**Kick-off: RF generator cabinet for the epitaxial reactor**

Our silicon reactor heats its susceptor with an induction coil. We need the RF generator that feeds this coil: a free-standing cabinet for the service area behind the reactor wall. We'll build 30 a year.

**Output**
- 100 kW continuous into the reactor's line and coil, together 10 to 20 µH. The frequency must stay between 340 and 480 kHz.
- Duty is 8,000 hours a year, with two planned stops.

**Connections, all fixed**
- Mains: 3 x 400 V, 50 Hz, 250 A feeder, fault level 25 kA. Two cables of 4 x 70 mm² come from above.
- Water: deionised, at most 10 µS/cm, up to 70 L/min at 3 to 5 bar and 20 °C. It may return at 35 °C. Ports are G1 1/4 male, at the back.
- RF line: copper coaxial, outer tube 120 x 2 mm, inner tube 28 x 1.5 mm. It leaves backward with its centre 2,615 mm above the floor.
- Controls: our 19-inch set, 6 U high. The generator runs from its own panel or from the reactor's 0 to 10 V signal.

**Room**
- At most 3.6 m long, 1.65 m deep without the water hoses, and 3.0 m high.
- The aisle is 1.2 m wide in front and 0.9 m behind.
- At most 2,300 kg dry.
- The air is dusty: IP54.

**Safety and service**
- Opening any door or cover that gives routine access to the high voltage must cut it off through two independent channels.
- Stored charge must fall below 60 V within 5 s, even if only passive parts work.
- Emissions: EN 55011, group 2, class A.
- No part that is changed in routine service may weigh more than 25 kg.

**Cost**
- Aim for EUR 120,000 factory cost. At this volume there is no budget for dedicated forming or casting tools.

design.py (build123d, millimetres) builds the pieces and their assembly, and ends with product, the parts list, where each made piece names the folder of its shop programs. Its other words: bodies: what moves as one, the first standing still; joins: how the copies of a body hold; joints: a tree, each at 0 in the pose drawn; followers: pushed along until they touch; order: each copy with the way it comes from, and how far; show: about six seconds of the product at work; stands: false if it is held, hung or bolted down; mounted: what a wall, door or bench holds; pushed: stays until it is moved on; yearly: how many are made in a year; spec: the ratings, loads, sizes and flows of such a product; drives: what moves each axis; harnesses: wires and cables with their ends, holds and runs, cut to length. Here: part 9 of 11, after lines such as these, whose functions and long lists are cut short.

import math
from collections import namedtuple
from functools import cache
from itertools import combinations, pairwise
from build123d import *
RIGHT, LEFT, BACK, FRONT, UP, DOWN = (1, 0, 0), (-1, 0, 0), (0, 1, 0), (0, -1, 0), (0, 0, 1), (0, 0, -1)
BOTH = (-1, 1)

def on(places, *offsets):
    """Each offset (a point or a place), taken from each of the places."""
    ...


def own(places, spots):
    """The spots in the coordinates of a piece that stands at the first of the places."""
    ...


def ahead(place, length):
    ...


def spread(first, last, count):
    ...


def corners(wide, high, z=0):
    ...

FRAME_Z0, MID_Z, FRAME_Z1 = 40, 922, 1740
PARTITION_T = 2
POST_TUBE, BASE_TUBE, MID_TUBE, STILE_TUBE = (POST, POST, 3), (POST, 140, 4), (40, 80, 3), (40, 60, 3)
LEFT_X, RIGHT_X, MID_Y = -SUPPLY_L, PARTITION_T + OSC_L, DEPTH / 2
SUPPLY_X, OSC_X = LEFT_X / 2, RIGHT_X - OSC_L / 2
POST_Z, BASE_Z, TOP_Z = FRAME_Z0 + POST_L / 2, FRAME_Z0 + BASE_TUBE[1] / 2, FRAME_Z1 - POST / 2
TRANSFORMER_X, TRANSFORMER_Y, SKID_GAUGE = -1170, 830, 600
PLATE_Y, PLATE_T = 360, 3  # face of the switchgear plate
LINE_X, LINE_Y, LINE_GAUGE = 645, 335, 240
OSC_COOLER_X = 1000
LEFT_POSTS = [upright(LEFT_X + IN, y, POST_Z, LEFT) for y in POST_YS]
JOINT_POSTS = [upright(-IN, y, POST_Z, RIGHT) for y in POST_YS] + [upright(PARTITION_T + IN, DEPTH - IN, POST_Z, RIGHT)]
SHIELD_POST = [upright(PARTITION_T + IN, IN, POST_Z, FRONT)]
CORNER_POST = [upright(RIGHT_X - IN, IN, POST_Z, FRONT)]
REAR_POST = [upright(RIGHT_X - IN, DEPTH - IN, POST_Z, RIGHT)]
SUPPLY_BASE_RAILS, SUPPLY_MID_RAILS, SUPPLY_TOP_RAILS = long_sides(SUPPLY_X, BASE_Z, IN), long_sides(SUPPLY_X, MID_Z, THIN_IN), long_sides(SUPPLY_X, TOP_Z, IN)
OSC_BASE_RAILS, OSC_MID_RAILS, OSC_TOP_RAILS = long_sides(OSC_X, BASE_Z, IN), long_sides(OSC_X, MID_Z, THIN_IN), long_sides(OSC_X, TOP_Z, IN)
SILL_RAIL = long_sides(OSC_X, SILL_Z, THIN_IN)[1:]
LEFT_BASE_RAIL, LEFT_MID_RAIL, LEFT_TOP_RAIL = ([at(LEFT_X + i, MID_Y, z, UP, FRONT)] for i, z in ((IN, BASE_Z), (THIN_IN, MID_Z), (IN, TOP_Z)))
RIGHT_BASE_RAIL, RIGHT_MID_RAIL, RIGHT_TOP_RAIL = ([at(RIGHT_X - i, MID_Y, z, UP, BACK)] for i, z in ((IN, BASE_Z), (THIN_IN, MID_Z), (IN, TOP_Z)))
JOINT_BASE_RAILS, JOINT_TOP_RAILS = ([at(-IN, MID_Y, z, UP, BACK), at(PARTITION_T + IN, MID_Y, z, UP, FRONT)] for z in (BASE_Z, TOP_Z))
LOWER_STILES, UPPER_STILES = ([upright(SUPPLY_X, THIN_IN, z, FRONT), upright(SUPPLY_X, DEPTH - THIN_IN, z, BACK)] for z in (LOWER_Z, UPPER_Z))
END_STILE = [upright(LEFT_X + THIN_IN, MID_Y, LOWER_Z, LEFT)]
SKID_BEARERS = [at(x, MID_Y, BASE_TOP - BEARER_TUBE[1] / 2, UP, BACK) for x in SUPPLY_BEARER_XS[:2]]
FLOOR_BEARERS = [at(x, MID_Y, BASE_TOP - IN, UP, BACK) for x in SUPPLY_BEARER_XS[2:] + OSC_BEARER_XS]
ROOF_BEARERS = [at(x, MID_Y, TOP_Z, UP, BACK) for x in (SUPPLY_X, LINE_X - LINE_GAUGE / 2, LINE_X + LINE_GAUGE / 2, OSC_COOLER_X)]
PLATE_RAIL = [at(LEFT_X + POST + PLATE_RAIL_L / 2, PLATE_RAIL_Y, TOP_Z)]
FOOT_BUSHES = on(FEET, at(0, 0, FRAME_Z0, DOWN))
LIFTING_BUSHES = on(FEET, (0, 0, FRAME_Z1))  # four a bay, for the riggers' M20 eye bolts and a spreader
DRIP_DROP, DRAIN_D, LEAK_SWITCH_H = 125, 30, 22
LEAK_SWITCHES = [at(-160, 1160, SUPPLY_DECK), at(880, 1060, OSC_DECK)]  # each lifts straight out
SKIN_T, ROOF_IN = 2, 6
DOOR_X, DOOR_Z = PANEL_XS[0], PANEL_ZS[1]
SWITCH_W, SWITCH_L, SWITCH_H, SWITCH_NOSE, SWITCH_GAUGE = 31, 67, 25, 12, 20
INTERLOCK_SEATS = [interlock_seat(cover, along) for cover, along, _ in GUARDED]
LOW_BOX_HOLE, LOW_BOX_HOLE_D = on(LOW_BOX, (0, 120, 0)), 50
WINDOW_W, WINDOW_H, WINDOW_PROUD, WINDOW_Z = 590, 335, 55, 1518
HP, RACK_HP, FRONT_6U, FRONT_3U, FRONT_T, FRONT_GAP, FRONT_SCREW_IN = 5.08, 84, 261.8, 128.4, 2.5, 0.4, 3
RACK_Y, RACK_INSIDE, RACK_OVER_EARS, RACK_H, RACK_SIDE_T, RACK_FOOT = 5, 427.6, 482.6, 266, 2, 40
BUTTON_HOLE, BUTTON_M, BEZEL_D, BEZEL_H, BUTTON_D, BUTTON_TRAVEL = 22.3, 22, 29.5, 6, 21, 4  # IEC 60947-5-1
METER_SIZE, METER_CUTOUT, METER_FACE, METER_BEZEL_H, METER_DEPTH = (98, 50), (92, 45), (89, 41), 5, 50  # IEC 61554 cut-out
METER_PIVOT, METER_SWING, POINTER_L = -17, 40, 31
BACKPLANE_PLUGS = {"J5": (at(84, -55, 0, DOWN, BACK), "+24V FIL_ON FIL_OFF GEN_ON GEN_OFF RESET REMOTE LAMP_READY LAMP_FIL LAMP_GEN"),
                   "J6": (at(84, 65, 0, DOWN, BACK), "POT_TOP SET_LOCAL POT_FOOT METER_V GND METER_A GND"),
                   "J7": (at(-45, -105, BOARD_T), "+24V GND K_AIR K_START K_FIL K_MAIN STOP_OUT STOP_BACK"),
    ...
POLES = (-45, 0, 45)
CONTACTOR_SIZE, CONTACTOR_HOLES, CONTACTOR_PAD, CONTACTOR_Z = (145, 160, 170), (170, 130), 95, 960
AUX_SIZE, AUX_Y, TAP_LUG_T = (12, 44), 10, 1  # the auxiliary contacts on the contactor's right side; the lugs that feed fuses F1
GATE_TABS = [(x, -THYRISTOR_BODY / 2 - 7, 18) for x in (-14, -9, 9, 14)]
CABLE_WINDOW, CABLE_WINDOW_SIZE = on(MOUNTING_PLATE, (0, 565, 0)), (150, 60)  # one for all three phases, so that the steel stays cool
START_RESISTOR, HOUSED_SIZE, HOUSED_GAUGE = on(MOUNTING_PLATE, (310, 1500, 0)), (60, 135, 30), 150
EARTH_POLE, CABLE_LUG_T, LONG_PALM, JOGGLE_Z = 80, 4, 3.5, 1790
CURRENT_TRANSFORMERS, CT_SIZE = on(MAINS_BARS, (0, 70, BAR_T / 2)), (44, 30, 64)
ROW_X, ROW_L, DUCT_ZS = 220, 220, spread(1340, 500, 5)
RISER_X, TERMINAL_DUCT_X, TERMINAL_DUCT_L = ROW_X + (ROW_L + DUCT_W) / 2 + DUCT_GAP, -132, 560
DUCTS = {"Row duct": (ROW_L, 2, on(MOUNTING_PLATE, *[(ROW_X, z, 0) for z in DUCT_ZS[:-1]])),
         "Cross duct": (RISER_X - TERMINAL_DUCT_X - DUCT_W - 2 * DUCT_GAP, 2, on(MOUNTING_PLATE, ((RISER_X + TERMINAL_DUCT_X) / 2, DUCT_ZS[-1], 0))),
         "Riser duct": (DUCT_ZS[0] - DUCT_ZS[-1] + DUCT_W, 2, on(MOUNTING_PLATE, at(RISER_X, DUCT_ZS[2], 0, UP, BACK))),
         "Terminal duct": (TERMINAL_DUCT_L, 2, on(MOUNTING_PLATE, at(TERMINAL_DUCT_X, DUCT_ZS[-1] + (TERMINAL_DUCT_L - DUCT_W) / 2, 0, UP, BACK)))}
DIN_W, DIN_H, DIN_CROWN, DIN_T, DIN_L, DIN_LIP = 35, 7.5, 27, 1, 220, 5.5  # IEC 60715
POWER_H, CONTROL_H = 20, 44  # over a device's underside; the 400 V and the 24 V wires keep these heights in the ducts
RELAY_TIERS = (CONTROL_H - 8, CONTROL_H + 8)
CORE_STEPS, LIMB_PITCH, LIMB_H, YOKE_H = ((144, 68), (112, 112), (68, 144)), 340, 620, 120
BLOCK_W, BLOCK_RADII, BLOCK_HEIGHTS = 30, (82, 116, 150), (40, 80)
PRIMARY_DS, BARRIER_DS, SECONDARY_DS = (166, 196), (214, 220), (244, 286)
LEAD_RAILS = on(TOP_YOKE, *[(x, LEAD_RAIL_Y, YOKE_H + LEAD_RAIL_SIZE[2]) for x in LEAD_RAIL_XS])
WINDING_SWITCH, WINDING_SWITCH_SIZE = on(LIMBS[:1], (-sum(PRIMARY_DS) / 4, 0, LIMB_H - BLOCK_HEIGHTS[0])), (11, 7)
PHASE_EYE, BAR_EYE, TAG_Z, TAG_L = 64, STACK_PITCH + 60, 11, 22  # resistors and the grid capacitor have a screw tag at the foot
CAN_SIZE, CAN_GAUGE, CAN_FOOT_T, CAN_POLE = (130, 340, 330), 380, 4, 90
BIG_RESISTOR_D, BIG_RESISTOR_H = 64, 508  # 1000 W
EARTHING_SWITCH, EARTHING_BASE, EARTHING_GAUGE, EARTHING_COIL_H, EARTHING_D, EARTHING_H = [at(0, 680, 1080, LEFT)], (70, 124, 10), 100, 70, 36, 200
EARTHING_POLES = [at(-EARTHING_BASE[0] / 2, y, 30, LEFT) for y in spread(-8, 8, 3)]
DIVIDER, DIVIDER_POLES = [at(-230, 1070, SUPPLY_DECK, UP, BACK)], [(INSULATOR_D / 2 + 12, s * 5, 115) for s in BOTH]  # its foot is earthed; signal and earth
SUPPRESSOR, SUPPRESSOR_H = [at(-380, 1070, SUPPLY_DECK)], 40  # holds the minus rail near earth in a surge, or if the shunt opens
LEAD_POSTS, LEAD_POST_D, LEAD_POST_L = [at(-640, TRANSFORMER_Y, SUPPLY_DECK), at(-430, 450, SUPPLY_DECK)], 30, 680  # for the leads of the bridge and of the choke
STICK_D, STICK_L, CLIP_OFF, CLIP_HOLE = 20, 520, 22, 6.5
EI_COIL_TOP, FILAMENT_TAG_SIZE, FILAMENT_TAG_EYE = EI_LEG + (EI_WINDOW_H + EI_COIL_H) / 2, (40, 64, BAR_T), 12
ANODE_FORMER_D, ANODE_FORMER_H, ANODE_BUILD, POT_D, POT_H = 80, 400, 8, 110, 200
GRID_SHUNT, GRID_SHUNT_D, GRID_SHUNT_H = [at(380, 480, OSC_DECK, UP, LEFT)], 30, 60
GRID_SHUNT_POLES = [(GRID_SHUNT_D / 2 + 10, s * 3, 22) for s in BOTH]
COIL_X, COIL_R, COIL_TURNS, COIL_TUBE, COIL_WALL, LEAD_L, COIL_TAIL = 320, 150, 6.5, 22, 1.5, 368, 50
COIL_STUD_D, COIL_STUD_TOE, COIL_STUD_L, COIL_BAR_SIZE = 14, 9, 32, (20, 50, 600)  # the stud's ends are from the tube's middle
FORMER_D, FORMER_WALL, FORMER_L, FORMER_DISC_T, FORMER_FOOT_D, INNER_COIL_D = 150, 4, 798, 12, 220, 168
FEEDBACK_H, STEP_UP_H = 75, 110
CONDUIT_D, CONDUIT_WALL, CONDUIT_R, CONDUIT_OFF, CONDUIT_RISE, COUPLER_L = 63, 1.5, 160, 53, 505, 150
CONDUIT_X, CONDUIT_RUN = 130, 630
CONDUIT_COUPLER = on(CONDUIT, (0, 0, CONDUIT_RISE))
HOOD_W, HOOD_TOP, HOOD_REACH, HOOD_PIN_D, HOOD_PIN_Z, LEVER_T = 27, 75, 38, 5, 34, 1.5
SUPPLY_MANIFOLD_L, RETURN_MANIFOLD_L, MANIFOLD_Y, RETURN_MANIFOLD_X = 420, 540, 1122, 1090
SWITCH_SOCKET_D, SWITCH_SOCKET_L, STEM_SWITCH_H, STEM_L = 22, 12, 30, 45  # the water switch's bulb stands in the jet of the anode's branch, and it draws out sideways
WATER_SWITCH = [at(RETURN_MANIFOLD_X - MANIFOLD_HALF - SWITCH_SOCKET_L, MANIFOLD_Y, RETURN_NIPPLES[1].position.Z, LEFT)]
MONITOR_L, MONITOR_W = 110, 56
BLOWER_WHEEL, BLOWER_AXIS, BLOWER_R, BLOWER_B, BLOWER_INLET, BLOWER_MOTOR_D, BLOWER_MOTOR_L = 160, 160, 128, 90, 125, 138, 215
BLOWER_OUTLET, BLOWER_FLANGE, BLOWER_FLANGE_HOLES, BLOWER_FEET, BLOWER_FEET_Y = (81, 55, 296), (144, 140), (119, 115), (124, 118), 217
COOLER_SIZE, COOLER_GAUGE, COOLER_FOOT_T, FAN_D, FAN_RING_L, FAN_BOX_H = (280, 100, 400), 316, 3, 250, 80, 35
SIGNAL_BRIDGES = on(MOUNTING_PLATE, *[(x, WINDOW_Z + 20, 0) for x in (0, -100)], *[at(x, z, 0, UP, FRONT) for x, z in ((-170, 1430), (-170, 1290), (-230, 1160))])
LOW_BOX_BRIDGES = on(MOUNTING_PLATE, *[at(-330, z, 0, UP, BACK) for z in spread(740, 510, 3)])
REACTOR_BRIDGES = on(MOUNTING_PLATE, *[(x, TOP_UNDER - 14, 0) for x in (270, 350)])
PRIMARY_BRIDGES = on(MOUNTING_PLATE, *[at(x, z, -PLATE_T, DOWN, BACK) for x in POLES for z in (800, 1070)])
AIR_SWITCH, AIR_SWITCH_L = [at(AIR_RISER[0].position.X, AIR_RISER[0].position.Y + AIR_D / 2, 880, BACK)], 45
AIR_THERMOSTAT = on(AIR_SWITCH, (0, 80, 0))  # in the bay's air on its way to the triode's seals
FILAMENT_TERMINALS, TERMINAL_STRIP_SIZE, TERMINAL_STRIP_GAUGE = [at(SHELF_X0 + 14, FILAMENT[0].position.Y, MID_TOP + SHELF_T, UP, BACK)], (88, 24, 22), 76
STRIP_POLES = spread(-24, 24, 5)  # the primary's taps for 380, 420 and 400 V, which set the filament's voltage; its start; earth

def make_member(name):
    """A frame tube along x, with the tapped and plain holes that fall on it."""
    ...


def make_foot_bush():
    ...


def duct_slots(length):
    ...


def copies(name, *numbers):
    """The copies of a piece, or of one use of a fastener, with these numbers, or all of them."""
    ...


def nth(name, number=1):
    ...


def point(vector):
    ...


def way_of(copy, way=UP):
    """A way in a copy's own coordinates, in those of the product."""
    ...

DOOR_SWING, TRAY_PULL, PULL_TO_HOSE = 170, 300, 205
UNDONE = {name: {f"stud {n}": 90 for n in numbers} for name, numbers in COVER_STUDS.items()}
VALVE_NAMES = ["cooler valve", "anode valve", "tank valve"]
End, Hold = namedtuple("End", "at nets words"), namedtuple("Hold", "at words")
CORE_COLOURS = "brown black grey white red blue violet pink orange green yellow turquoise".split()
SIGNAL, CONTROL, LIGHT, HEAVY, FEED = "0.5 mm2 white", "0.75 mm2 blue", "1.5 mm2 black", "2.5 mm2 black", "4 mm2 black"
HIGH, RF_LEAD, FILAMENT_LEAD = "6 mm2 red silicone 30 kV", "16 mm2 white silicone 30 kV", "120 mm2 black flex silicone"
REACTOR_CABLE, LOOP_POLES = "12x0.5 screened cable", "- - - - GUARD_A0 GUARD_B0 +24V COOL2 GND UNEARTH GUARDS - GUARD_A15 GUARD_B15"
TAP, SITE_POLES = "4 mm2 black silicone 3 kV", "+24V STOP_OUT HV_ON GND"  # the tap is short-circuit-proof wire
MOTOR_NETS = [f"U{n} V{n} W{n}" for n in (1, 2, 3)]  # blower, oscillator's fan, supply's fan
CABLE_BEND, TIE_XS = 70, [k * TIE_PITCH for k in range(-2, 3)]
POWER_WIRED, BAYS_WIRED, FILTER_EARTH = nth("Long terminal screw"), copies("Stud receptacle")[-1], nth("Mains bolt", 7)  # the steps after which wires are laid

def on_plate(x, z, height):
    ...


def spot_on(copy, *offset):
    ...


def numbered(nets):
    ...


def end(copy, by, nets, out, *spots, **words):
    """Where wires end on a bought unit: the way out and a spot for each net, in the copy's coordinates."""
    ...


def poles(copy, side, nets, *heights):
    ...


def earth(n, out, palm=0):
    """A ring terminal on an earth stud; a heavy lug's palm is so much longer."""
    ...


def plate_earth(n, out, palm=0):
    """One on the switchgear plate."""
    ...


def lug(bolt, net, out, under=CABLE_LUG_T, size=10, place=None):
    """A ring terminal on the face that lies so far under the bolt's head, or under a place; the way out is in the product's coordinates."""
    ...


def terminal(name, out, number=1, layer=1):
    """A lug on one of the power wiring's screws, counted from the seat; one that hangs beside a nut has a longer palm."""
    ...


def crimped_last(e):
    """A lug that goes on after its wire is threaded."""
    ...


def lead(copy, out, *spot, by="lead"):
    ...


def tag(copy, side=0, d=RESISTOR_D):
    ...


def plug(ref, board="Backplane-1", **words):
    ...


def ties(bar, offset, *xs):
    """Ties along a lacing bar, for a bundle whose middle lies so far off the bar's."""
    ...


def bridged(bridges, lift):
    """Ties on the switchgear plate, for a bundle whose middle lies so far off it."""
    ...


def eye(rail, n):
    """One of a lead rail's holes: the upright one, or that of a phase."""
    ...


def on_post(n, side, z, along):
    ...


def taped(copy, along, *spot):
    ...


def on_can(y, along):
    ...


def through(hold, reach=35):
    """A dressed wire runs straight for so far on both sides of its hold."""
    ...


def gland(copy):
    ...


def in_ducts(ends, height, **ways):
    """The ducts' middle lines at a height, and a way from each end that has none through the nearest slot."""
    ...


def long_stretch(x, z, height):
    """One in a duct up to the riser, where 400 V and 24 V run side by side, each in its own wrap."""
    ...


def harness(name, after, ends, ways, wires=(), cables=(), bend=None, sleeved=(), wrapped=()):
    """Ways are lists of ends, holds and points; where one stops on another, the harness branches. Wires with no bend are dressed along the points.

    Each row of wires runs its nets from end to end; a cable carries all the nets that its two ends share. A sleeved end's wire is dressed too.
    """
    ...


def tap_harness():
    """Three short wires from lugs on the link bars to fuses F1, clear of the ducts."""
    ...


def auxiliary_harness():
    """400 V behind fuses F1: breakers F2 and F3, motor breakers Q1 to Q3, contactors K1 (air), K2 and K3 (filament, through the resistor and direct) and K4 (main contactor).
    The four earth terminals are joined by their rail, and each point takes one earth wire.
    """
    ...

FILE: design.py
def control_harness():
    """24 V on the plate. The safety relay is fed through the site's stop and the reactor's, and watches the guards on two channels, which must open together and not touch.
    One contact feeds K4 while the filament draws current; the other opens the earthing switch, whose signal contact then frees the thyristors.
    It arms only if the mirror contacts show K4 and the main contactor open. The air signal runs on through the contacts of both fan breakers.
    """
    lane = CONTROL_H + DIN_H - DIN_LIP
    ends = {"supply": poles("Control supply-1", 1, "+24V GND", CONTROL_H), "plus": poles("Rail terminals-1", 1, "+24V +24V +24V +24V"),
            "minus": poles("Rail terminals-1", 1, "- - - - GND GND GND GND"),
            "safety_in": poles("Safety relay-1", 1, "STOP_BACK GUARD_A0 GUARD_A15 +24V +24V CHECK0", *RELAY_TIERS),
            "safety_out": poles("Safety relay-1", -1, "GND GUARD_B0 GUARD_B15 SAFE UNEARTH CHECK2", *RELAY_TIERS),
            "Q2": poles("Fan breaker-1", -1, "DRAUGHT FAN_ON", CONTROL_H), "Q3": poles("Fan breaker-2", -1, "FAN_ON AIR", CONTROL_H),
            **{f"K{n}": poles(f"Small contactor-{n}", -1, nets, CONTROL_H) for n, nets in enumerate(("+24V K_AIR", "+24V K_START", "+24V K_FIL", "ARMED K_MAIN"), 1)},
            "relay_in": poles("Filament relay-1", 1, "SAFE", CONTROL_H), "relay_out": poles("Filament relay-1", -1, "ARMED", CONTROL_H),
            "mirror": poles("Small contactor-4", 1, "CHECK0 CHECK1", CONTROL_H),
            "main": end("Main contactor-1", "ferrule", "CHECK1 CHECK2 +24V HV_ON", FRONT, *[((CONTACTOR_SIZE[0] + AUX_SIZE[0]) / 2, AUX_Y, lane + z) for z in spread(-9, 9, 4)]),
            "stops": poles("Loop terminals-1", -1, SITE_POLES), "loops": poles("Loop terminals-1", -1, LOOP_POLES),
            "monitors": poles("Rail terminals-2", -1, "+24V - - - FLOW1 FLOW2 FLOW3 DRAUGHT"),
            "thermostat": end("Thermostat-1", "spade 4.8", "COOL2 HEAT", UP, (-5, 0, 21), (5, 0, 21)),
            "firing": plug("J4", "Firing board-1"), **{ref: plug(ref) for ref in ("J7", "J8", "J9")}}
    rack_x, (firing_x, _, firing_z), sink_x = ends["J7"].at[0] - DOOR_X, ends["firing"].at, ends["thermostat"].at[0] - DOOR_X
    slot_z = DUCT_ZS[2] + min(duct_slots(DUCTS["Riser duct"][0]), key=lambda x: abs(DUCT_ZS[2] + x - firing_z))
    behind_rack = {ref: [on_plate(rack_x, ends[ref].at[2], 105)] for ref in ("J7", "J8", "J9")}
    behind_rack["J9"] += [on_plate(rack_x, 1385, 105), on_plate(88, DUCT_ZS[0], 105), on_plate(88, DUCT_ZS[0], lane)]
    ways = in_ducts(ends, lane, **behind_rack, firing=[on_plate(firing_x - DOOR_X, slot_z, lane), on_plate(RISER_X, slot_z, lane)],
                    thermostat=[on_plate(sink_x, 835, 10), on_plate(98, 860, lane), on_plate(98, DUCT_ZS[2], lane)], main=[on_plate(ends["main"].at[0] - DOOR_X, DUCT_ZS[2], lane)])
    return harness("24 V controls", "@rack", ends, ways, [
        (CONTROL, 2, "+24V", "supply", "plus", "J7"), (CONTROL, 2, "GND", "supply", "minus", "J7"), (CONTROL, 0.2, "GND", "minus", "safety_out"),
        *2 * [(CONTROL, 0.8, "+24V", "plus", "safety_in")], (CONTROL, 0.3, "+24V", "plus", "K3", "K2", "K1"), (CONTROL, 0.2, "+24V", "plus", "stops", "loops", "monitors"),
        (CONTROL, 0.1, "K_AIR", "J7", "K1"), (CONTROL, 0.1, "K_START", "J7", "K2"), (CONTROL, 0.1, "K_FIL", "J7", "K3"),
        (CONTROL, 0.2, "K_MAIN", "J7", "K4"), (CONTROL, 0.2, "SAFE", "safety_out", "relay_in"), (CONTROL, 0.2, "ARMED", "relay_out", "K4"),
        *[(CONTROL, 0.1, f"CHECK{k}", *pair) for k, pair in enumerate(pairwise(("safety_in", "mirror", "main", "safety_out")))],
        (CONTROL, 0.1, "+24V", "K1", "main"), (CONTROL, 0.1, "HV_ON", "main", "stops"), (CONTROL, 0.9, "GND", "minus", "stops", "loops"),
        (CONTROL, 0.1, "STOP_OUT", "stops", "J7"), (CONTROL, 0.1, "STOP_BACK", "J7", "safety_in"),
        (CONTROL, 0.1, "GUARD_A0 GUARD_A15", "loops", "safety_in"), (CONTROL, 0.1, "GUARD_B0 GUARD_B15", "loops", "safety_out"),
        (CONTROL, 0.8, "UNEARTH", "safety_out", "loops"),
        *[(SIGNAL, 0.01, net, *pair) for net, pair in zip(("DRAUGHT", "FAN_ON", "AIR"), pairwise(("monitors", "Q2", "Q3", "J8")))],
        (SIGNAL, 0.01, "FLOW1 FLOW2 FLOW3", "monitors", "J8"), (SIGNAL, 0.01, "COOL2", "loops", "thermostat"), (SIGNAL, 0.01, "HEAT", "thermostat", "J8"),
        (SIGNAL, 0.01, "GUARDS", "loops", "J8"), (SIGNAL, 0.3, BACKPLANE_PLUGS["J9"][1], "J9", "firing")],
        wrapped=[long_stretch(TERMINAL_DUCT_X, DUCT_ZS[-1], lane), long_stretch(ROW_X - ROW_L / 2, DUCT_ZS[0], lane)])


def gate_harness(n):
    ends = {"board": plug(f"J{n}", "Firing board-1", keyed="coding pins"), "module": end(f"Thyristor module-{n}", "spade 2.8", f"GA{n} KA{n} KB{n} GB{n}", FRONT, *GATE_TABS)}
    (x, _, z), lane_x, lane_z, low = ends["board"].at, 80 + 9 * n, 602 + 10 * n, 12
    way = [(POLES[n - 1], lane_z, low), (lane_x, lane_z, low), (lane_x, z, 68), (x - DOOR_X, z, 68)]
    return harness(f"Gates {n}", "Firing board screw-1", ends, [["module", *[on_plate(*p) for p in way], "board"]],
                   [(f"0.5 mm2 {colour} silicone 600 V", 0.2, f"{pin}A{n} {pin}B{n}", "board", "module") for pin, colour in (("G", "yellow"), ("K", "red"))])

def operator_harness():
    contacts = [*zip(copies("Button contacts"), ("FIL_ON", "GEN_ON", "FIL_OFF", "GEN_OFF", "RESET")), ("Selector contacts-1", "REMOTE"),
                *zip(copies("Lamp holder"), ("LAMP_FIL", "LAMP_GEN", "LAMP_READY"))]
    ends = {**{net: end(copy, "ferrule", f"+24V {net}", DOWN, *[(10 if "OFF" in net else -10, s * 14, -50) for s in BOTH]) for copy, net in contacts},  # the stops open
            **{net: end(copy, "screw", f"{net} GND", DOWN, *[(s * 20, 0, -METER_DEPTH - 10) for s in BOTH]) for copy, net in zip(copies("Meter case"), ("METER_V", "METER_A"))},
            "dial": end("Potentiometer-1", "solder", "POT_TOP SET_LOCAL POT_FOOT", FRONT, *[(0, -16, z) for z in (-7, -12, -17)]), "J5": plug("J5"), "J6": plug("J6")}
    spine, depth, dial_z = ends["J5"].at[0], RACK_Y + 105, ends["dial"].at[2] - 20
    ways = [[key, (e.at[0], depth, e.at[2]), (spine, depth, e.at[2])] for key, e in ends.items() if key != "dial"]
    ways += [["dial", (spine, ends["dial"].at[1], dial_z), (spine, depth, dial_z)], [(spine, depth, WINDOW_Z + s * FRONT_6U / 2) for s in BOTH]]
    return harness("Operator panel", "@operator panel", ends, ways, [
        (CONTROL, 0.1, "+24V", "J5", "REMOTE", "GEN_OFF", "FIL_OFF", "FIL_ON", "GEN_ON", "RESET", "LAMP_READY", "LAMP_GEN", "LAMP_FIL"),
        *[(SIGNAL, 0.02, net, "J5", net) for _, net in contacts], *[(SIGNAL, 0.001, f"{net} GND", "J6", net) for net in ("METER_V", "METER_A")],
        (SIGNAL, 0.001, "POT_TOP SET_LOCAL POT_FOOT", "J6", "dial")])


def current_harness():
    ends = {"J10": plug("J10"), **{f"CT{n}": end(f"Current transformer-{n}", "ferrule", f"CT{n} CT_STAR", UP, *[(s * 8, 0, CT_SIZE[2] / 2) for s in BOTH]) for n in (1, 2, 3)}}
    ways = [[key, (e.at[0], PLATE_Y - 108, e.at[2])] for key, e in ends.items()]
    return harness("Current transformers", "@rack", ends, [*ways, [ways[0][1], (ways[0][1][0], *ways[1][1][1:]), ways[1][1]]],
                   [*[(CONTROL, 0.1, net, net, "J10") for net in ("CT1", "CT2", "CT3")], (CONTROL, 0.1, "CT_STAR", "CT1", "CT2", "CT3", "J10")])


def guard_harness():
    """Two channels through all fifteen safety switches, a loop through the switches of winding, leaks, water and air, and the earthing switch; along the inner side of the lacing bars."""
    bars = (("Lacing bar-2", 7, 230, 80, -240), ("Lacing bar-1", 7, 220, -30, -280), ("Long lacing bar-1", 8.5, -380, -120, 140, 380), ("Lacing bar-3", 8.5, -270, 30, 270),
            ("Lacing bar-4", 8.5, -220, 80, 345), ("Lacing bar-5", 7.5, -345, -80, 100, 325), ("Short lacing bar-1", 7.5, 90, -60, -200))
    front, corner, left, rear, last, tube, right = (ties(bar, Vector(way_of(bar)) * off, *xs) for bar, off, *xs in bars)
    left_x, right_x, winding, over_rail = left[0].at[0], right[0].at[0], ahead(WINDING_SWITCH[0], 40), MID_TUBE[1] / 2 + 3
    onward = [taped("Right middle rail-1", FRONT, x, 10, over_rail) for x in spread(-25, -465, 3)]  # behind the return strap
    wall, shields = [Vector(spot_on("Cable grommet-2", 0, 0, z)) for z in (-80, 30)], [Vector(spot_on(f"Interlock switch-{n}", 0, -100, SWITCH_H / 2)) for n in (11, 12)]
    ring = [front[0].at, *front[1:], *corner, (left_x, *corner[0].at[1:]), *left, (left_x, *rear[0].at[1:]), *rear, *last, Vector(last[-1].at) + (15, 0, 0),
            *wall, Vector(tube[0].at) - (15, 0, 0), *tube, *[Vector(tube[-1].at) + p for p in ((15, 0, 0), (60, -50, 0))], (right_x, 1070, MID_Z), *right,
            Vector(right[-1].at) - (0, 15, 0), Vector(onward[0].at) + (-35, 70, 4), Vector(onward[0].at) + (0, 40, 0), *onward, (onward[0].at[0], shields[0].Y, onward[0].at[2]), *shields]
    order, loop = (3, 2, 10, 1, 14, 15, 4, 5, 6, 7, 9, 8, 13, 11, 12), "+24V COOL1 DRY1 DRY2 WATER_OK COOL2".split()
    ends = {**{f"guard {n}": end(f"Interlock switch-{n}", "ferrule", " ".join(f"GUARD_{channel}{k + j}" for channel in "AB" for j in (0, 1)), FRONT,
                                 *[(x, SWITCH_NOSE - SWITCH_L, SWITCH_H / 2 + z) for x, z, _ in corners(8, 8)]) for k, n in enumerate(order)},
            "terminals": poles("Loop terminals-1", 1, LOOP_POLES), "winding": end("Winding switch-1", "lead", "+24V COOL1", UP, *[(0, s * 2, WINDING_SWITCH_SIZE[1]) for s in BOTH]),
            **{f"leak {n}": end(f"Leak switch-{n}", "ferrule", " ".join(loop[n:n + 2]), UP, *[(s * 4, 0, LEAK_SWITCH_H) for s in BOTH]) for n in (1, 2)},
            **{key: end(copy, "spade 4.8", " ".join(loop[n:n + 2]), UP, *[(s * 5, 0, STEM_SWITCH_H) for s in BOTH]) for n, key, copy in ((3, "water", "Water switch-1"), (4, "air", "Air thermostat-1"))},
            "earthing": end("Earthing switch-1", "ferrule", "GND UNEARTH GUARDS", LEFT, *[pole.position for pole in EARTHING_POLES])}
    ways = [[f"guard {n}", spot] for n, spot in zip((11, 12), shields)]
    for numbers, tie in (((1, 2, 3, 10), front[0]), ((14, 15), left[0]), ((4, 5, 6, 7), rear[0]), ((8, 9), tube[0]), ((13,), right[0])):
        for n, seat in ((n, INTERLOCK_SEATS[n - 1]) for n in numbers):
            _, y, z = own([seat], [Pos(*tie.at)])[0].position
            ways.append([f"guard {n}", *[p.position for p in on([seat], (0, -100, SWITCH_H / 2), (0, -100, z), (0, y, z))]])
    (x, y, z), air, coil = ends["terminals"].at, ahead(AIR_THERMOSTAT[0], 70), Vector(ends["earthing"].at)
    on_wall = [taped("Partition-1", FRONT, u - MID_Y, v - POST_Z, -PARTITION_T - 3) for u, v in ((990, MID_Z), (820, coil.Z))]
    ways += [ring, ["terminals", (x - 35, y, z), (x - 35, y - 30, z), (x - 35, y - 70, MID_Z), (left_x, y - 70, MID_Z)],
             ["winding", winding, winding - (50, 0, 0), *[(left_x + u, winding.Y, MID_Z) for u in (22, 0)]],
             ["air", air, *[(right_x - u, air.Y - 10, MID_Z) for u in (45, 0)]],
             [wall[0], wall[0] + (25, -45, 0), *through(on_wall[0]), *through(on_wall[1]), coil + (0, 35, 0), "earthing"]]
    for n, fork, bar in ((1, Vector(-290, *rear[0].at[1:]), "Upright lacing bar-2"), (2, Vector(760, *tube[0].at[1:]), "Upright lacing bar-1")):
        down = ties(bar, (0, -6.5, 0), *spread(180, -200, 3))
        ways.append([fork, fork + (0, -15, -40), Vector(down[0].at) + (0, 0, 50), *down, Vector(down[-1].at) - (0, 0, 30), ahead(LEAK_SWITCHES[n - 1], 70), f"leak {n}"])
    water = Vector(*down[0].at[:2], WATER_SWITCH[0].position.Z)
    ways.append(["water", (water.X, MANIFOLD_Y, water.Z), water])
    chain = ["terminals", *[f"guard {n}" for n in order], "terminals"]
    return harness("Guards", "Air thermostat-1", ends, ways, [
        *[(CONTROL, 0.1, f"GUARD_A{k} GUARD_B{k}", *pair) for k, pair in enumerate(pairwise(chain))],
        *[(CONTROL, 0.01, net, *pair) for net, pair in zip(loop, pairwise(("terminals", "winding", "leak 1", "leak 2", "water", "air", "terminals")))],
        (CONTROL, 0.8, "GND UNEARTH", "terminals", "earthing"), (CONTROL, 0.01, "GUARDS", "earthing", "terminals")])


def round_the_back(lift, grommet):
    """From the field terminals along the left and rear rails, and from there on into the oscillator bay, so far over the lacing bars."""
    offset = (0, 0, lift)
    left, rear = ties("Long lacing bar-1", offset, *spread(-160, 400, 5)), ties("Lacing bar-3", offset, *TIE_XS) + ties("Lacing bar-4", offset, *TIE_XS)
    return [*left, (left[0].at[0], *rear[0].at[1:]), *rear], [*[spot_on(grommet, 0, 0, z) for z in (-90, 50)], *ties("Lacing bar-5", offset, *TIE_XS[:3])]


def motor_harness():
    lift = 13
    ends = {"motors": poles("Motor terminals-1", 1, "{} PE {} PE".format(*MOTOR_NETS)), "heating": poles("Motor terminals-2", 1, "FIL1 FIL2 - PE"), "fan": fan_box(2),
            "blower": end("Blower case-1", "screw", f"{MOTOR_NETS[0]} PE", BACK, *[(x, BLOWER_FEET_Y + 35, BLOWER_AXIS + 85) for x in spread(-6, 6, 4)]),
            "filament": end("Filament terminals-1", "ferrule", "FIL1 FIL2 PE", BACK, *[(x, TERMINAL_STRIP_SIZE[1] / 2, TERMINAL_STRIP_SIZE[2] / 2) for x in STRIP_POLES[2:]])}
    trunk, (onward, last) = sum(round_the_back(lift, "Cable grommet-1"), []), ties("Lacing bar-5", (0, 0, lift - 2), *TIE_XS[3:])
    right, down = ties("Short lacing bar-1", (0, 0, 8.5), 170, 20), ties("Upright lacing bar-1", (8.5, 0, 0), *spread(220, -60, 3))
    ways = [*[[key, (trunk[0].at[0] - 8, PLATE_Y - 35, ends[key].at[2]), trunk[0]] for key in ("motors", "heating")], [*trunk, onward, last],
            [trunk[-1], (600, *trunk[-1].at[1:]), (660, *ends["filament"].at[1:]), "filament"],
            [last, (right[0].at[0], *last.at[1:]), *right, (right[0].at[0], 790, right[0].at[2]), (1050, 790, 1060), (OSC_COOLER_X, 900, 1150), "fan"],
            [last, (down[0].at[0], *last.at[1:]), *down, (*down[0].at[:2], ends["blower"].at[2]), Vector(ends["blower"].at) + (0, 120, 0), "blower"]]
    return harness("Motors and filament", BAYS_WIRED, ends, ways,
                   cables=[("4x1.5 screened cable", 1.1, "motors", "blower"), ("4x1.5 screened cable", 0.4, "motors", "fan"), ("3x2.5 screened cable", 8, "heating", "filament")])


def fan_box(n):
    return end(f"Air cooler-{n}", "screw", f"{MOTOR_NETS[-n]} PE", UP, *[(x, 0, COOLER_SIZE[2] + FAN_BOX_H) for x in spread(-6, 6, 4)])


def supply_fan_harness():
    ends, offset = {"terminals": poles("Motor terminals-2", 1, f"- - - - {MOTOR_NETS[2]} PE"), "fan": fan_box(1)}, (0, 0, 8)
    left, front = ties("Long lacing bar-1", offset, -400), ties("Lacing bar-1", offset, *TIE_XS)
    way = ["terminals", (left[0].at[0], *ends["terminals"].at[1:]), *left, (left[0].at[0], *front[0].at[1:]), *front, (-920, *front[0].at[1:]), Vector(ends["fan"].at) + (0, 0, 200), "fan"]
    return harness("Supply fan", BAYS_WIRED, ends, [way], cables=[("4x1.5 cable", 0.4, "terminals", "fan")])


def monitor_harness():
    """The flow and air contacts, and the signals of anode voltage, anode current and grid current."""
    lift = -13
    ends = {"terminals": poles("Rail terminals-2", 1, "+24V +24V +24V +24V FLOW1 FLOW2 FLOW3 DRAUGHT"), "AIR": end("Air switch-1", "screw", "+24V DRAUGHT", UP, *[(s * 3, 0, AIR_SWITCH_L) for s in BOTH]),
            **{f"FLOW{n}": end(f"Flow monitor-{n}", "screw", f"+24V FLOW{n}", LEFT, *[(-18, MONITOR_W / 2 + 12, MONITOR_L / 2 + s * 3) for s in BOTH]) for n in (1, 2, 3)},
            "J11": plug("J11"), "VOLTS": end("Meter divider-1", "screw", "VOLTS GND", RIGHT, *DIVIDER_POLES),
            "J13": plug("J13"), "GRID": end("Grid shunt-1", "screw", BACKPLANE_PLUGS["J13"][1], RIGHT, *GRID_SHUNT_POLES),
            "AMPS": end("Shunt-1", "screw", "AMPS GND", FRONT, *[(20 + s * 3, -HOUSED_SIZE[1] / 2, 20) for s in BOTH])}
    supply, oscillator = round_the_back(lift, "Cable grommet-3")
    trunk = supply + oscillator + ties("Lacing bar-5", (0, 0, lift), *TIE_XS[3:])
    right, down = ties("Short lacing bar-1", (0, 0, -7), 130, -20), ties("Upright lacing bar-1", (-8.5, 0, 0), *spread(-150, 230, 5))
    side, post = bridged(SIGNAL_BRIDGES, 6), ties("Upright lacing bar-2", (-10, 0, 0), *spread(210, -250, 5))
    on_floor = taped("Supply floor-1", LEFT, 625, ends["AMPS"].at[1] - MID_Y, 3.5)
    to_grid = [taped("Oscillator floor-1", along, u - OSC_X, v - MID_Y, 3.5) for along, u, v in ((FRONT, 65, 950), (FRONT, 65, 770), (FRONT, 65, 590), (RIGHT, 190, ends["GRID"].at[1]))]
    (x, _, z), side_y, (post_x, post_y, _) = ends["J11"].at, side[0].at[1], post[0].at
    ways = [["terminals", (trunk[0].at[0] - 8, PLATE_Y - 35, ends["terminals"].at[2]), *trunk], [trunk[-1], (down[0].at[0], *trunk[-1].at[1:]), *down[::-1]],
            [trunk[-1], (900, 1170, MID_Z + lift), (right[0].at[0], 1130, right[0].at[2]), *right, Vector(right[1].at) - (0, 45, 0), Vector(ends["AIR"].at) + (0, 60, 0), "AIR"],
            *[[tie, (*tie.at[:2], ends[key].at[2]), (tie.at[0], *ends[key].at[1:]), key] for tie, key in zip(down[::2], ("FLOW1", "FLOW2", "FLOW3"))],
            ["J11", (x, side_y - 12, z), (x - 90, side_y - 1, z), *side[:2], (*side[2].at[:2], z), *side[2:4], Vector(side[3].at) - (0, 0, 25), *through(side[4]),
             on_plate(-330, 1040, 45), (trunk[0].at[0], PLATE_Y - 45, MID_Z + lift), trunk[0]],
            [supply[-1], (post_x - 25, *supply[-1].at[1:]), (post_x, post_y, 830), *post], [post[-2], (post_x, post_y, 330), Vector(ends["VOLTS"].at) + (0, 85, 0), "VOLTS"],
            [post[-1], (post_x, post_y, 215), *through(on_floor)[:2], "AMPS"], ["J13", (ends["J13"].at[0], side_y - 20, z), (x - 90, side_y - 7, z), side[0]],
            [post[-2], (post_x, post_y, 370), *[spot_on("Cable grommet-5", 5, 0, u) for u in (-64, 80)], Vector(to_grid[0].at) + (0, 60, 0), *to_grid[:3],
             (to_grid[0].at[0], *to_grid[3].at[1:]), to_grid[3], "GRID"]]
    return harness("Monitors", BAYS_WIRED, ends, ways, cables=[("2x0.5 screened cable", 0.01, source, key) for source, keys in
                                                                         (("terminals", "FLOW1 FLOW2 FLOW3 AIR"), ("J11", "VOLTS AMPS"), ("J13", "GRID")) for key in keys.split()])


def low_box_harness():
    """For the site's emergency stop, and its lamp that warns of high voltage."""
    ends = {key: poles(copy, 1, SITE_POLES) for key, copy in (("plate", "Loop terminals-1"), ("box", "Rail terminals-3"))}
    down = bridged(LOW_BOX_BRIDGES, 3.5)
    way = ["plate", (down[0].at[0], *ends["plate"].at[1:]), *down, Vector(down[-1].at) - (0, 0, 40),
           *[ahead(LOW_BOX_HOLE[0], z) for z in (-110, 60)], Vector(ends["box"].at) + (0, 0, 50), "box"]
    return harness("Low box", "@low box", ends, [way], cables=[("4x0.75 cable", 0.1, "plate", "box")])


def site_harness(name, n, nets):
    """One of the site's two cables, from its gland under the low box to the terminals."""
    box, outside = poles("Rail terminals-3", -1, nets), spot_on(f"Signal gland-{n}", 0, 0, 65)
    ends = {"site": End(outside, numbered(nets.strip("- ")), {"by": "open", "at": outside, "out": UP}), "box": box}
    way = ["site", gland(f"Signal gland-{n}"), spot_on(f"Signal gland-{n}", 0, 0, -40), Vector(box.at) - (0, 0, 50), "box"]
    return harness(name, "@low box", ends, [way], cables=[("2x1.5 screened cable", 0.1, "site", "box")])


def roof_harness():
    """From the rack to the reactor's socket."""
    ends = {"J12": plug("J12"), "socket": end("Reactor socket-1", "ferrule", BACKPLANE_PLUGS["J12"][1], DOWN, *[(x, y, -SKIN_T - 2) for x in spread(-6, 6, 4) for y in spread(-4, 4, 3)])}
    bridges, roof = bridged(REACTOR_BRIDGES, 5), ties("Long lacing bar-2", Vector(way_of("Long lacing bar-2", FRONT)) * 9, *[x - 80 for x in TIE_XS])
    x, _, z = ends["J12"].at
    way = ["J12", (x, 280, z), (x + 20, *bridges[0].at[1:]), *bridges, *roof, (*ends["socket"].at[:2], roof[0].at[2] - 10), "socket"]
    return harness("Roof socket", "Reactor socket screw-2", ends, [way], cables=[(REACTOR_CABLE, 0.1, "J12", "socket")])


def reactor_harness():
    """From its plug through the conduit."""
    nets, hood, top = numbered(BACKPLANE_PLUGS["J12"][1]), spot_on("Reactor plug-1", HOOD_REACH, 0, CONDUIT_OFF), point(ahead(CONDUIT_COUPLER[0], COUPLER_L / 2))
    ends = {"plug": End(hood, nets, {"on": "Reactor socket-1", "drawn": "Reactor plug-1", "by": "heavy-duty 12", "at": hood, "out": RIGHT, "amps": 10}),
            "reactor": End(top, nets, {"by": "open", "at": top, "out": DOWN})}
    way = ["plug", (CONDUIT_X, *hood[1:]), *[spot_on("Conduit-1", 0, y, z) for y, z in ((-CONDUIT_RUN, 0), (-CONDUIT_RUN / 2, 0), (-110, 20), (-20, 110))], "reactor"]
    return harness("Reactor", copies("Conduit nut")[-1], ends, [way], cables=[(REACTOR_CABLE, 0.1, "plug", "reactor")])


def mains_harness(n):
    """One of the building's two cables in parallel; its jacket ends under the gland, and its earth core is the longest."""
    nets, top, stripped = "L1 L2 L3 PE", spot_on(f"Mains gland-{n}", 0, 0, 120), spot_on(f"Mains gland-{n}", 0, 0, -25)
    lugs = {net: lug(bolt, net, UP, n * CABLE_LUG_T) for net, bolt in zip(nets.split(), copies("Mains bolt")[-4:])}
    ends = {"building": End(top, numbered(nets), {"by": "open", "at": top, "out": DOWN}), "jacket": End(stripped, numbered(nets), {"by": "strip", "at": stripped, "along": DOWN}), **lugs}
    bow = [Vector(stripped) + p for p in ((95, -5, -50), (95, 70, -75))] * (n == 2)
    cores = [["jacket", Vector(stripped) + (k - 1.5, 0, -40), *bow * (net == "PE"), Vector(e.at) + (0, -6, 85), net] for k, (net, e) in enumerate(lugs.items())]
    return harness(f"Mains {n}", nth("Mains bolt", 11), ends, [["building", gland(f"Mains gland-{n}"), "jacket"], *cores],
                   [(f"70 mm2 {colour}", 116 * (net != "PE"), net, "jacket", net) for net, colour in zip(lugs, (*CORE_COLOURS[:3], "green-yellow"))],
                   [("4x70 cable", 116, "building", "jacket")], sleeved=lugs)


def bond(name, after, mm2, first, last, *way, bend=None):
    return harness(name, after, {"a": first._replace(nets=last.nets), "b": last}, [["a", *way, "b"]], [(f"{mm2} mm2 green-yellow" + " flex" * bool(bend), 0, "PE", "a", "b")], bend=bend)


def links(name, *rows):
    """Dressed single wires, each a row of net, size, amps, the reach of its straight ends, first end, corners and last end."""
    ends, ways, wires = {}, [], []
    for n, (net, size, amps, reach, first, *way, last) in enumerate(rows, 1):
        pair = {f"{word} {n}": e._replace(nets=numbered(net)) for word, e in (("start", first), ("finish", last))}
        a, b = pair
        near, far = (Vector(e.at) + Vector(e.words["out"]) * max(reach, 60 * ("row" in e.words)) + Vector(e.words.get("row", (0, 0, 0))) * 6 for e in pair.values())
        ends |= pair
        ways.append([a, near, *way, far, b])
        wires.append((size, amps, net, a, b))
    return harness(name, POWER_WIRED, ends, ways, wires)


CROSSINGS = {-1: ((-25, -200, 800), (100, -215, 930), (130, -200, 1035)), 1: ((25, -160, 850), (-100, -160, 930), (-115, -175, 1035))}  # the middle winding's leads pass each other


def primary_harness():
    """From the thyristors through the plate to three posts, where the three like windings meet in delta: start to finish, T1 to T2, T2 to T3 and T3 to T1."""
    rows, slant, radius = [], (0, -4, 3), sum(PRIMARY_DS) / 4
    for n, x in enumerate(POLES, 1):
        low, high = bridged(PRIMARY_BRIDGES[2 * n - 2:2 * n], 8)
        rows.append((f"T{n}", "95 mm2 black silicone", 231, 81, terminal("thyristor", DOWN, n), *[on_plate(x, CABLE_WINDOW[0].position.Z + z, -45) for z in (0, 70)],
                     (*low.at[:2], 730), low, high, (*high.at[:2], 1136), terminal("primary", FRONT, n, 3)))
    for winding, side, post, post_side in ((1, -1, 1, -1), (1, 1, 2, -1), (3, -1, 2, 1), (3, 1, 3, 1), (2, -1, 3, -1), (2, 1, 1, 1)):  # each start (left), and then its finish
        crossing = [Vector(TRANSFORMER_X, TRANSFORMER_Y) + p for p in CROSSINGS[side]] * (winding == 2)
        rows.append((f"T{post}", "50 mm2 brown silicone", 133, 65, lead(f"Primary winding-{winding}", slant, side * 25, 3 - radius, LIMB_H - BLOCK_HEIGHTS[0]), *crossing,
                     terminal("primary", (post_side, -1, 0), post, 1 + (post_side < 0))))
    return links("Primary", *rows)


def high_voltage_harness():
    """The secondaries in star to the bridge; from it through the choke to the bushing, and back from the cathode through the shunt.
    Across the line lie the earthing switch, and the surge resistor in series with the capacitor, which has the bleeder on its own terminals.
    """
    rows, low, high = [], BLOCK_HEIGHTS[1], LIMB_H - BLOCK_HEIGHTS[1]
    for n, side in enumerate((FRONT, RIGHT, BACK), 1):
        (first, *onward), drop = (eye(rail, n) for rail in range(n + 1, len(LEAD_RAILS) + 1)), on_post(1, side, LEAD_POST_L - 60 + 15 * n, DOWN)
        rows += [(f"HV{n}", HIGH, 9, 60, lead(f"Secondary winding-{n}", BACK, 0, SECONDARY_DS[1] / 2, high - 10), *through(eye(n, 0), 45), crimped_last(terminal("secondary", BACK, n))),
                 (f"HV{n}", HIGH, 9, 55, crimped_last(terminal("secondary", (1, -1, 0), n, 2)), Vector(first.at) - (40, 0, 0), first, *onward, (drop.at[0], *first.at[1:]),
                  *through(drop, 50), terminal("phase", LEFT, n))]
    rows += [("STAR", HIGH, 9, 25, lead(f"Secondary winding-{n}", DOWN, 8, SECONDARY_DS[0] / 2 + 5, low), lead(f"Secondary winding-{n + 1}", DOWN, -8, SECONDARY_DS[0] / 2 + 5, low)) for n in (1, 2)]
    choke_in, choke_out = (lead("Choke winding-1", UP, s * 35, 75, EI_COIL_TOP) for s in BOTH)
    shunt_out, shunt_in = (lead("Shunt-1", (0, s, 0), -15, s * HOUSED_SIZE[1] / 2, 20, by="screw") for s in BOTH)
    live_in, live_out = (lead("Earthing switch-1", (s, 0, 0), s * (EARTHING_D / 2 + TAG_L), 0, EARTHING_H - 2, by="screw") for s in (1, -1))
    earthed = lead("Earthing switch-1", FRONT, 0, -EARTHING_D / 2 - TAG_L, EARTHING_COIL_H + TAG_Z, by="screw")
    return links("High voltage", *rows, *[(net, HIGH, amps, 55, *way) for net, amps, *way in (
        ("RAW", 11, terminal("plus", FRONT), *through(on_post(2, (-3, -2, 0), 580, DOWN), 60), choke_in),
        ("HT", 11, choke_out, terminal("surge", (-1, -2, 0))),
        ("CHARGE", 5, tag("Surge resistor-1", d=BIG_RESISTOR_D), terminal("charge", FRONT)),
        ("CHARGE", 0.03, terminal("charge", LEFT, layer=2), *through(on_post(3, RIGHT, 620, UP), 60), terminal("bleeder", BACK)),
        ("HT", 11, terminal("surge", BACK, layer=2), live_in), ("HT", 11, live_out, terminal("bushing", FRONT)),
        ("MINUS", 0, earthed, *through(taped("Partition-1", DOWN, 760 - MID_Y, 840 - POST_Z, -PARTITION_T - 3)), terminal("capacitor", RIGHT, layer=3)),
        ("HT", 0.001, terminal("bushing", BACK, layer=2), *through(on_post(4, FRONT, 790, DOWN), 60), terminal("divider", FRONT)),
        ("MINUS", 0.03, tag("Bleeder resistor-1"), terminal("minus", FRONT)),
        ("MINUS", 11, terminal("minus", RIGHT, 2), *through(on_can(CAN_POLE, UP), 70), terminal("capacitor", LEFT)),
        ("MINUS", 11, terminal("capacitor", (-1, 2, 0), layer=2), *through(on_can(CAN_POLE + 55, DOWN), 70), lead("Suppressor-1", UP, 2, 0, SUPPRESSOR_H, by="screw")),
        ("MINUS", 11, lead("Suppressor-1", LEFT, -6, 0, SUPPRESSOR_H - 10, by="screw"), (shunt_in.at[0] - 55, SUPPRESSOR[0].position.Y, 210), shunt_in))],
                 ("RETURN", "16 mm2 black", 11, 45, shunt_out, *[spot_on("Cable grommet-5", -3, 0, z) for z in (-290, 50)], crimped_last(terminal("return", (-3, -1, 0)))))


def oscillator_harness():
    """Filament, anode choke, step-up coil, and from the grid shunt the feedback coil through the grid leak, its capacitor and the stopper to the grid."""
    radius, former = INNER_COIL_D / 2, ANODE_FORMER_D / 2 + ANODE_BUILD
    strip = [lead("Filament terminals-1", UP, x, -6, TERMINAL_STRIP_SIZE[2], by="screw") for x in STRIP_POLES[:4]]
    over_bar = taped("Coil bar-2", RIGHT, -COIL_BAR_SIZE[0] / 2, 0, COIL_BAR_SIZE[2] + 4.5)
    primary = [lead("Filament primary-1", UP, x, -66, EI_COIL_TOP) for x in spread(-65, -35, 4)]
    return links("Oscillator", *[(net, HEAVY, 8, 20 + 6 * n, strip[n], (765, 1024, 1183 + 6 * n), primary[n]) for n, net in enumerate(("TAP380", "TAP420", "FIL1", "FIL2"))],
                 ("CATHODE", FILAMENT_LEAD, 312, 100, terminal("filament", LEFT), (600, 1020, 1070), terminal("cathode", (0, 3, 1))),
                 ("HEATER", FILAMENT_LEAD, 312, 100, terminal("filament", (-4, 0, 3), 2), (780, 1000, 1273), terminal("head", (1, 2, 0))),
                 ("HT", HIGH, 11, 30, lug(nth("Strap bolt"), "-", BACK), lead("Anode choke winding-1", BACK, 0, former, ANODE_FORMER_H - 32)),
                 ("ANODE", HIGH, 11, 16, lead("Anode choke winding-1", RIGHT, former, 0, 34), lead("Anode plate-1", UP, -160, 0, 0, by="solder")),
                 ("DRIVE", RF_LEAD, 16, 25, lug(nth("Strap bolt", 4), "-", LEFT), (COIL_X - radius - 25, LINE_Y, 1022), lead("Step up coil-1", LEFT, -radius, 0, STEP_UP_H - 5)),
                 ("TANK", RF_LEAD, 16, 25, lead("Step up coil-1", RIGHT, radius, 0, 5), (COIL_X + radius + 25, *over_bar.at[1:]), *through(over_bar)[1:], terminal("tank", LEFT)),
                 ("GRID_RETURN", "16 mm2 black", 3, 25, lead("Feedback coil-1", BACK, 0, radius, 5), (COIL_X, LINE_Y + radius + 25, 350), lead("Grid shunt-1", UP, 0, 0, GRID_SHUNT_H, by="screw")),
                 ("FEEDBACK", RF_LEAD, 3, 25, lead("Feedback coil-1", LEFT, -radius, 0, FEEDBACK_H - 5), (COIL_X - radius - 25, LINE_Y, 340), tag("Grid resistor-1", -1, BIG_RESISTOR_D)),
                 ("FEEDBACK", RF_LEAD, 3, 20, tag("Grid resistor-1", 1, BIG_RESISTOR_D), tag("Grid resistor-2", -1, BIG_RESISTOR_D)),
                 ("FEEDBACK", RF_LEAD, 3, 28, tag("Grid resistor-2", 1, BIG_RESISTOR_D), tag("Grid capacitor-1", d=POT_D - 20)),
                 ("BIAS", RF_LEAD, 1, 40, terminal("leak", FRONT), terminal("bias", FRONT)), ("BIAS", RF_LEAD, 2, 45, terminal("bias", RIGHT, layer=2), tag("Grid stopper-1")),
                 ("GRID", RF_LEAD, 3, 45, terminal("grid", (-1, 1, 0)), lug(nth("Grid screw"), "-", FRONT, size=6)))


HARNESSES = [
    *map(mains_harness, (1, 2)), tap_harness(), auxiliary_harness(), control_harness(), *map(gate_harness, (1, 2, 3)), operator_harness(), current_harness(),
    guard_harness(), motor_harness(), supply_fan_harness(), monitor_harness(), low_box_harness(), roof_harness(), reactor_harness(),
    site_harness("Site stop", 1, "+24V STOP_OUT"), site_harness("Site lamp", 2, "- - HV_ON GND"),
    primary_harness(), high_voltage_harness(), oscillator_harness(),
    bond("Earthing stick lead", POWER_WIRED, 16, lead("Earthing stick-1", FRONT, 0, -4, STICK_L + 15, by="screw"), earth(6, FRONT),
         (-760, 70, 1565), (-740, 125, 700), (-835, 125, 700), (-845, 110, 1000), (-845, 30, 1280), bend=35),  # 1.8 m: it reaches every terminal of the bay
    bond("Tube stick lead", POWER_WIRED, 16, lead("Earthing stick-2", FRONT, 0, -4, STICK_L + 15, by="screw"), earth(8, (-0.6, -0.8, 0)),
         (84, 1150, 1565), (160, 1165, 1480), (160, 1180, 1000), (440, 1177, 972), bend=35),
    bond("Bay bond", POWER_WIRED, 35, earth(5, RIGHT, LONG_PALM), crimped_last(earth(9, LEFT, LONG_PALM)), *[spot_on("Cable grommet-4", 0, 0, z) for z in (-68, 66)]),
    bond("Cathode earth", POWER_WIRED, 16, terminal("return", (-4, 1, 0), layer=2), earth(10, FRONT), (130, 1200, 205)),
    bond("Main earth", FILTER_EARTH, 70, lug(FILTER_EARTH, "PE", DOWN), plate_earth(1, UP, LONG_PALM), *[on_plate(EARTH_POLE, z, h) for z, h in ((1875, -69), (1785, 35), (1690, 35), (1630, 8))]),
    bond("Top box earth", FILTER_EARTH, 70, lug(FILTER_EARTH, "PE", (1, 0, -1)), earth(3, RIGHT, 2 * LONG_PALM), (-1160, 425, 1870), (-1160, 400, 1762), (-1015, 285, 1762)),
    bond("Filament earth", POWER_WIRED, 2.5, lead("Filament terminals-1", UP, STRIP_POLES[4], -6, TERMINAL_STRIP_SIZE[2], by="screw"), earth(7, FRONT), (765, 1114, 1025), (580, 1170, 969)),
    bond("Frame earth", FILTER_EARTH, 70, plate_earth(2, LEFT, LONG_PALM), earth(1, RIGHT, 2 * LONG_PALM), (-1700, 350, 1280), (-1700, 250, 1420), (-1701, 130, 1420)),
    bond("Control door earth", "@control door", 6, earth(1, FRONT), earth(2, FRONT), (-1705, 30, 1345), (-1650, 80, 1285), (-1650, 0, 1215), bend=25),
    bond("Top box door earth", "@top box door", 6, earth(3, LEFT), earth(4, BACK), (-1012, 285, 2065), (-1135, 295, 2125), (-1114, 205, 2190), bend=25),
]


def running(turns):
    return dict.fromkeys(("blower", "supply fan", "oscillator fan"), 360 * turns)


SERVICED = ["front lower right panel", "front upper right panel", "tube panel", "water panel"]

SHOW = [
    {"move": {"main switch": 90, "window latch": 90, "voltmeter": -METER_SWING, "ammeter": -METER_SWING}, "seconds": 0.4},
    {"move": {"window": 90}, "seconds": 0.6},
    {"move": {"filament on": BUTTON_TRAVEL, "selector": 90}, "seconds": 0.2},
    {"move": {"filament on": 0, "generator on": BUTTON_TRAVEL, **running(1)}, "seconds": 0.4, "steady": True},
    {"move": {"generator on": 0, "set point": 720, "voltmeter": 30, "ammeter": 24, **running(4)}, "seconds": 1.2, "steady": True},
    {"move": {"generator off": BUTTON_TRAVEL, "voltmeter": -METER_SWING, "ammeter": -METER_SWING, **running(5)}, "seconds": 0.4, "steady": True},
    {"move": {"generator off": 0, "window": 0, "main switch": 0}, "seconds": 0.6},
    {"move": {**dict.fromkeys(("window latch", "door lock", "lower top box lock", "upper top box lock", "low box lock"), 90),
              **{stud: 90 for cover in ["control door", *SERVICED] for stud in UNDONE[cover]}}, "seconds": 0.4},
    {"move": {**dict.fromkeys(("control door", "top box door", "low box door"), 115), **dict.fromkeys(SERVICED, TRAY_PULL)}, "seconds": 1.5},
    {"move": dict.fromkeys(VALVE_NAMES, 90), "seconds": 0.5},
]


def placed(piece, places):
    return [place * piece for place in places]


if __name__ == "__main__":
    assembly = Compound(children=[
        *placed(make_member("Left post"), LEFT_POSTS),  # Left post
        *placed(make_member("Joint post"), JOINT_POSTS),  # Joint post
        *placed(make_member("Shield post"), SHIELD_POST),  # Shield post
        *placed(make_member("Corner post"), CORNER_POST),  # Corner post
        *placed(make_member("Rear post"), REAR_POST),  # Rear post
        *placed(make_member("Supply base rail"), SUPPLY_BASE_RAILS),  # Supply base rail
        *placed(make_member("Oscillator base rail"), OSC_BASE_RAILS),  # Oscillator base rail
        *placed(make_member("Left base rail"), LEFT_BASE_RAIL),  # Left base rail
        *placed(make_member("Joint base rail"), JOINT_BASE_RAILS),  # Joint base rail
        *placed(make_member("Right base rail"), RIGHT_BASE_RAIL),  # Right base rail
        *placed(make_member("Skid bearer"), SKID_BEARERS),  # Skid bearer
        *placed(make_member("Floor bearer"), FLOOR_BEARERS),  # Floor bearer
        *placed(make_member("Sill rail"), SILL_RAIL),  # Sill rail
        *placed(make_member("Supply middle rail"), SUPPLY_MID_RAILS),  # Supply middle rail
        *placed(make_member("Oscillator middle rail"), OSC_MID_RAILS),  # Oscillator middle rail
        *placed(make_member("Left middle rail"), LEFT_MID_RAIL),  # Left middle rail
        *placed(make_member("Right middle rail"), RIGHT_MID_RAIL),  # Right middle rail
        *placed(make_member("Supply top rail"), SUPPLY_TOP_RAILS),  # Supply top rail
        *placed(make_member("Shield top rail"), OSC_TOP_RAILS[:1]),  # Shield top rail
        *placed(make_member("Oscillator top rail"), OSC_TOP_RAILS[1:]),  # Oscillator top rail
        *placed(make_member("Left top rail"), LEFT_TOP_RAIL),  # Left top rail
        *placed(make_member("Joint top rail"), JOINT_TOP_RAILS),  # Joint top rail
        *placed(make_member("Right top rail"), RIGHT_TOP_RAIL),  # Right top rail
        *placed(make_member("Lower stile"), LOWER_STILES),  # Lower stile
        *placed(make_member("Upper stile"), UPPER_STILES),  # Upper stile
        *placed(make_member("End stile"), END_STILE),  # End stile
        *placed(make_member("Roof bearer"), ROOF_BEARERS),  # Roof bearer
        *placed(make_member("Plate bearer"), PLATE_RAIL),  # Plate bearer
        *placed(make_foot_bush(), FOOT_BUSHES),  # Foot bush
        *placed(make_foot_bush(), LIFTING_BUSHES),  # Lifting bush
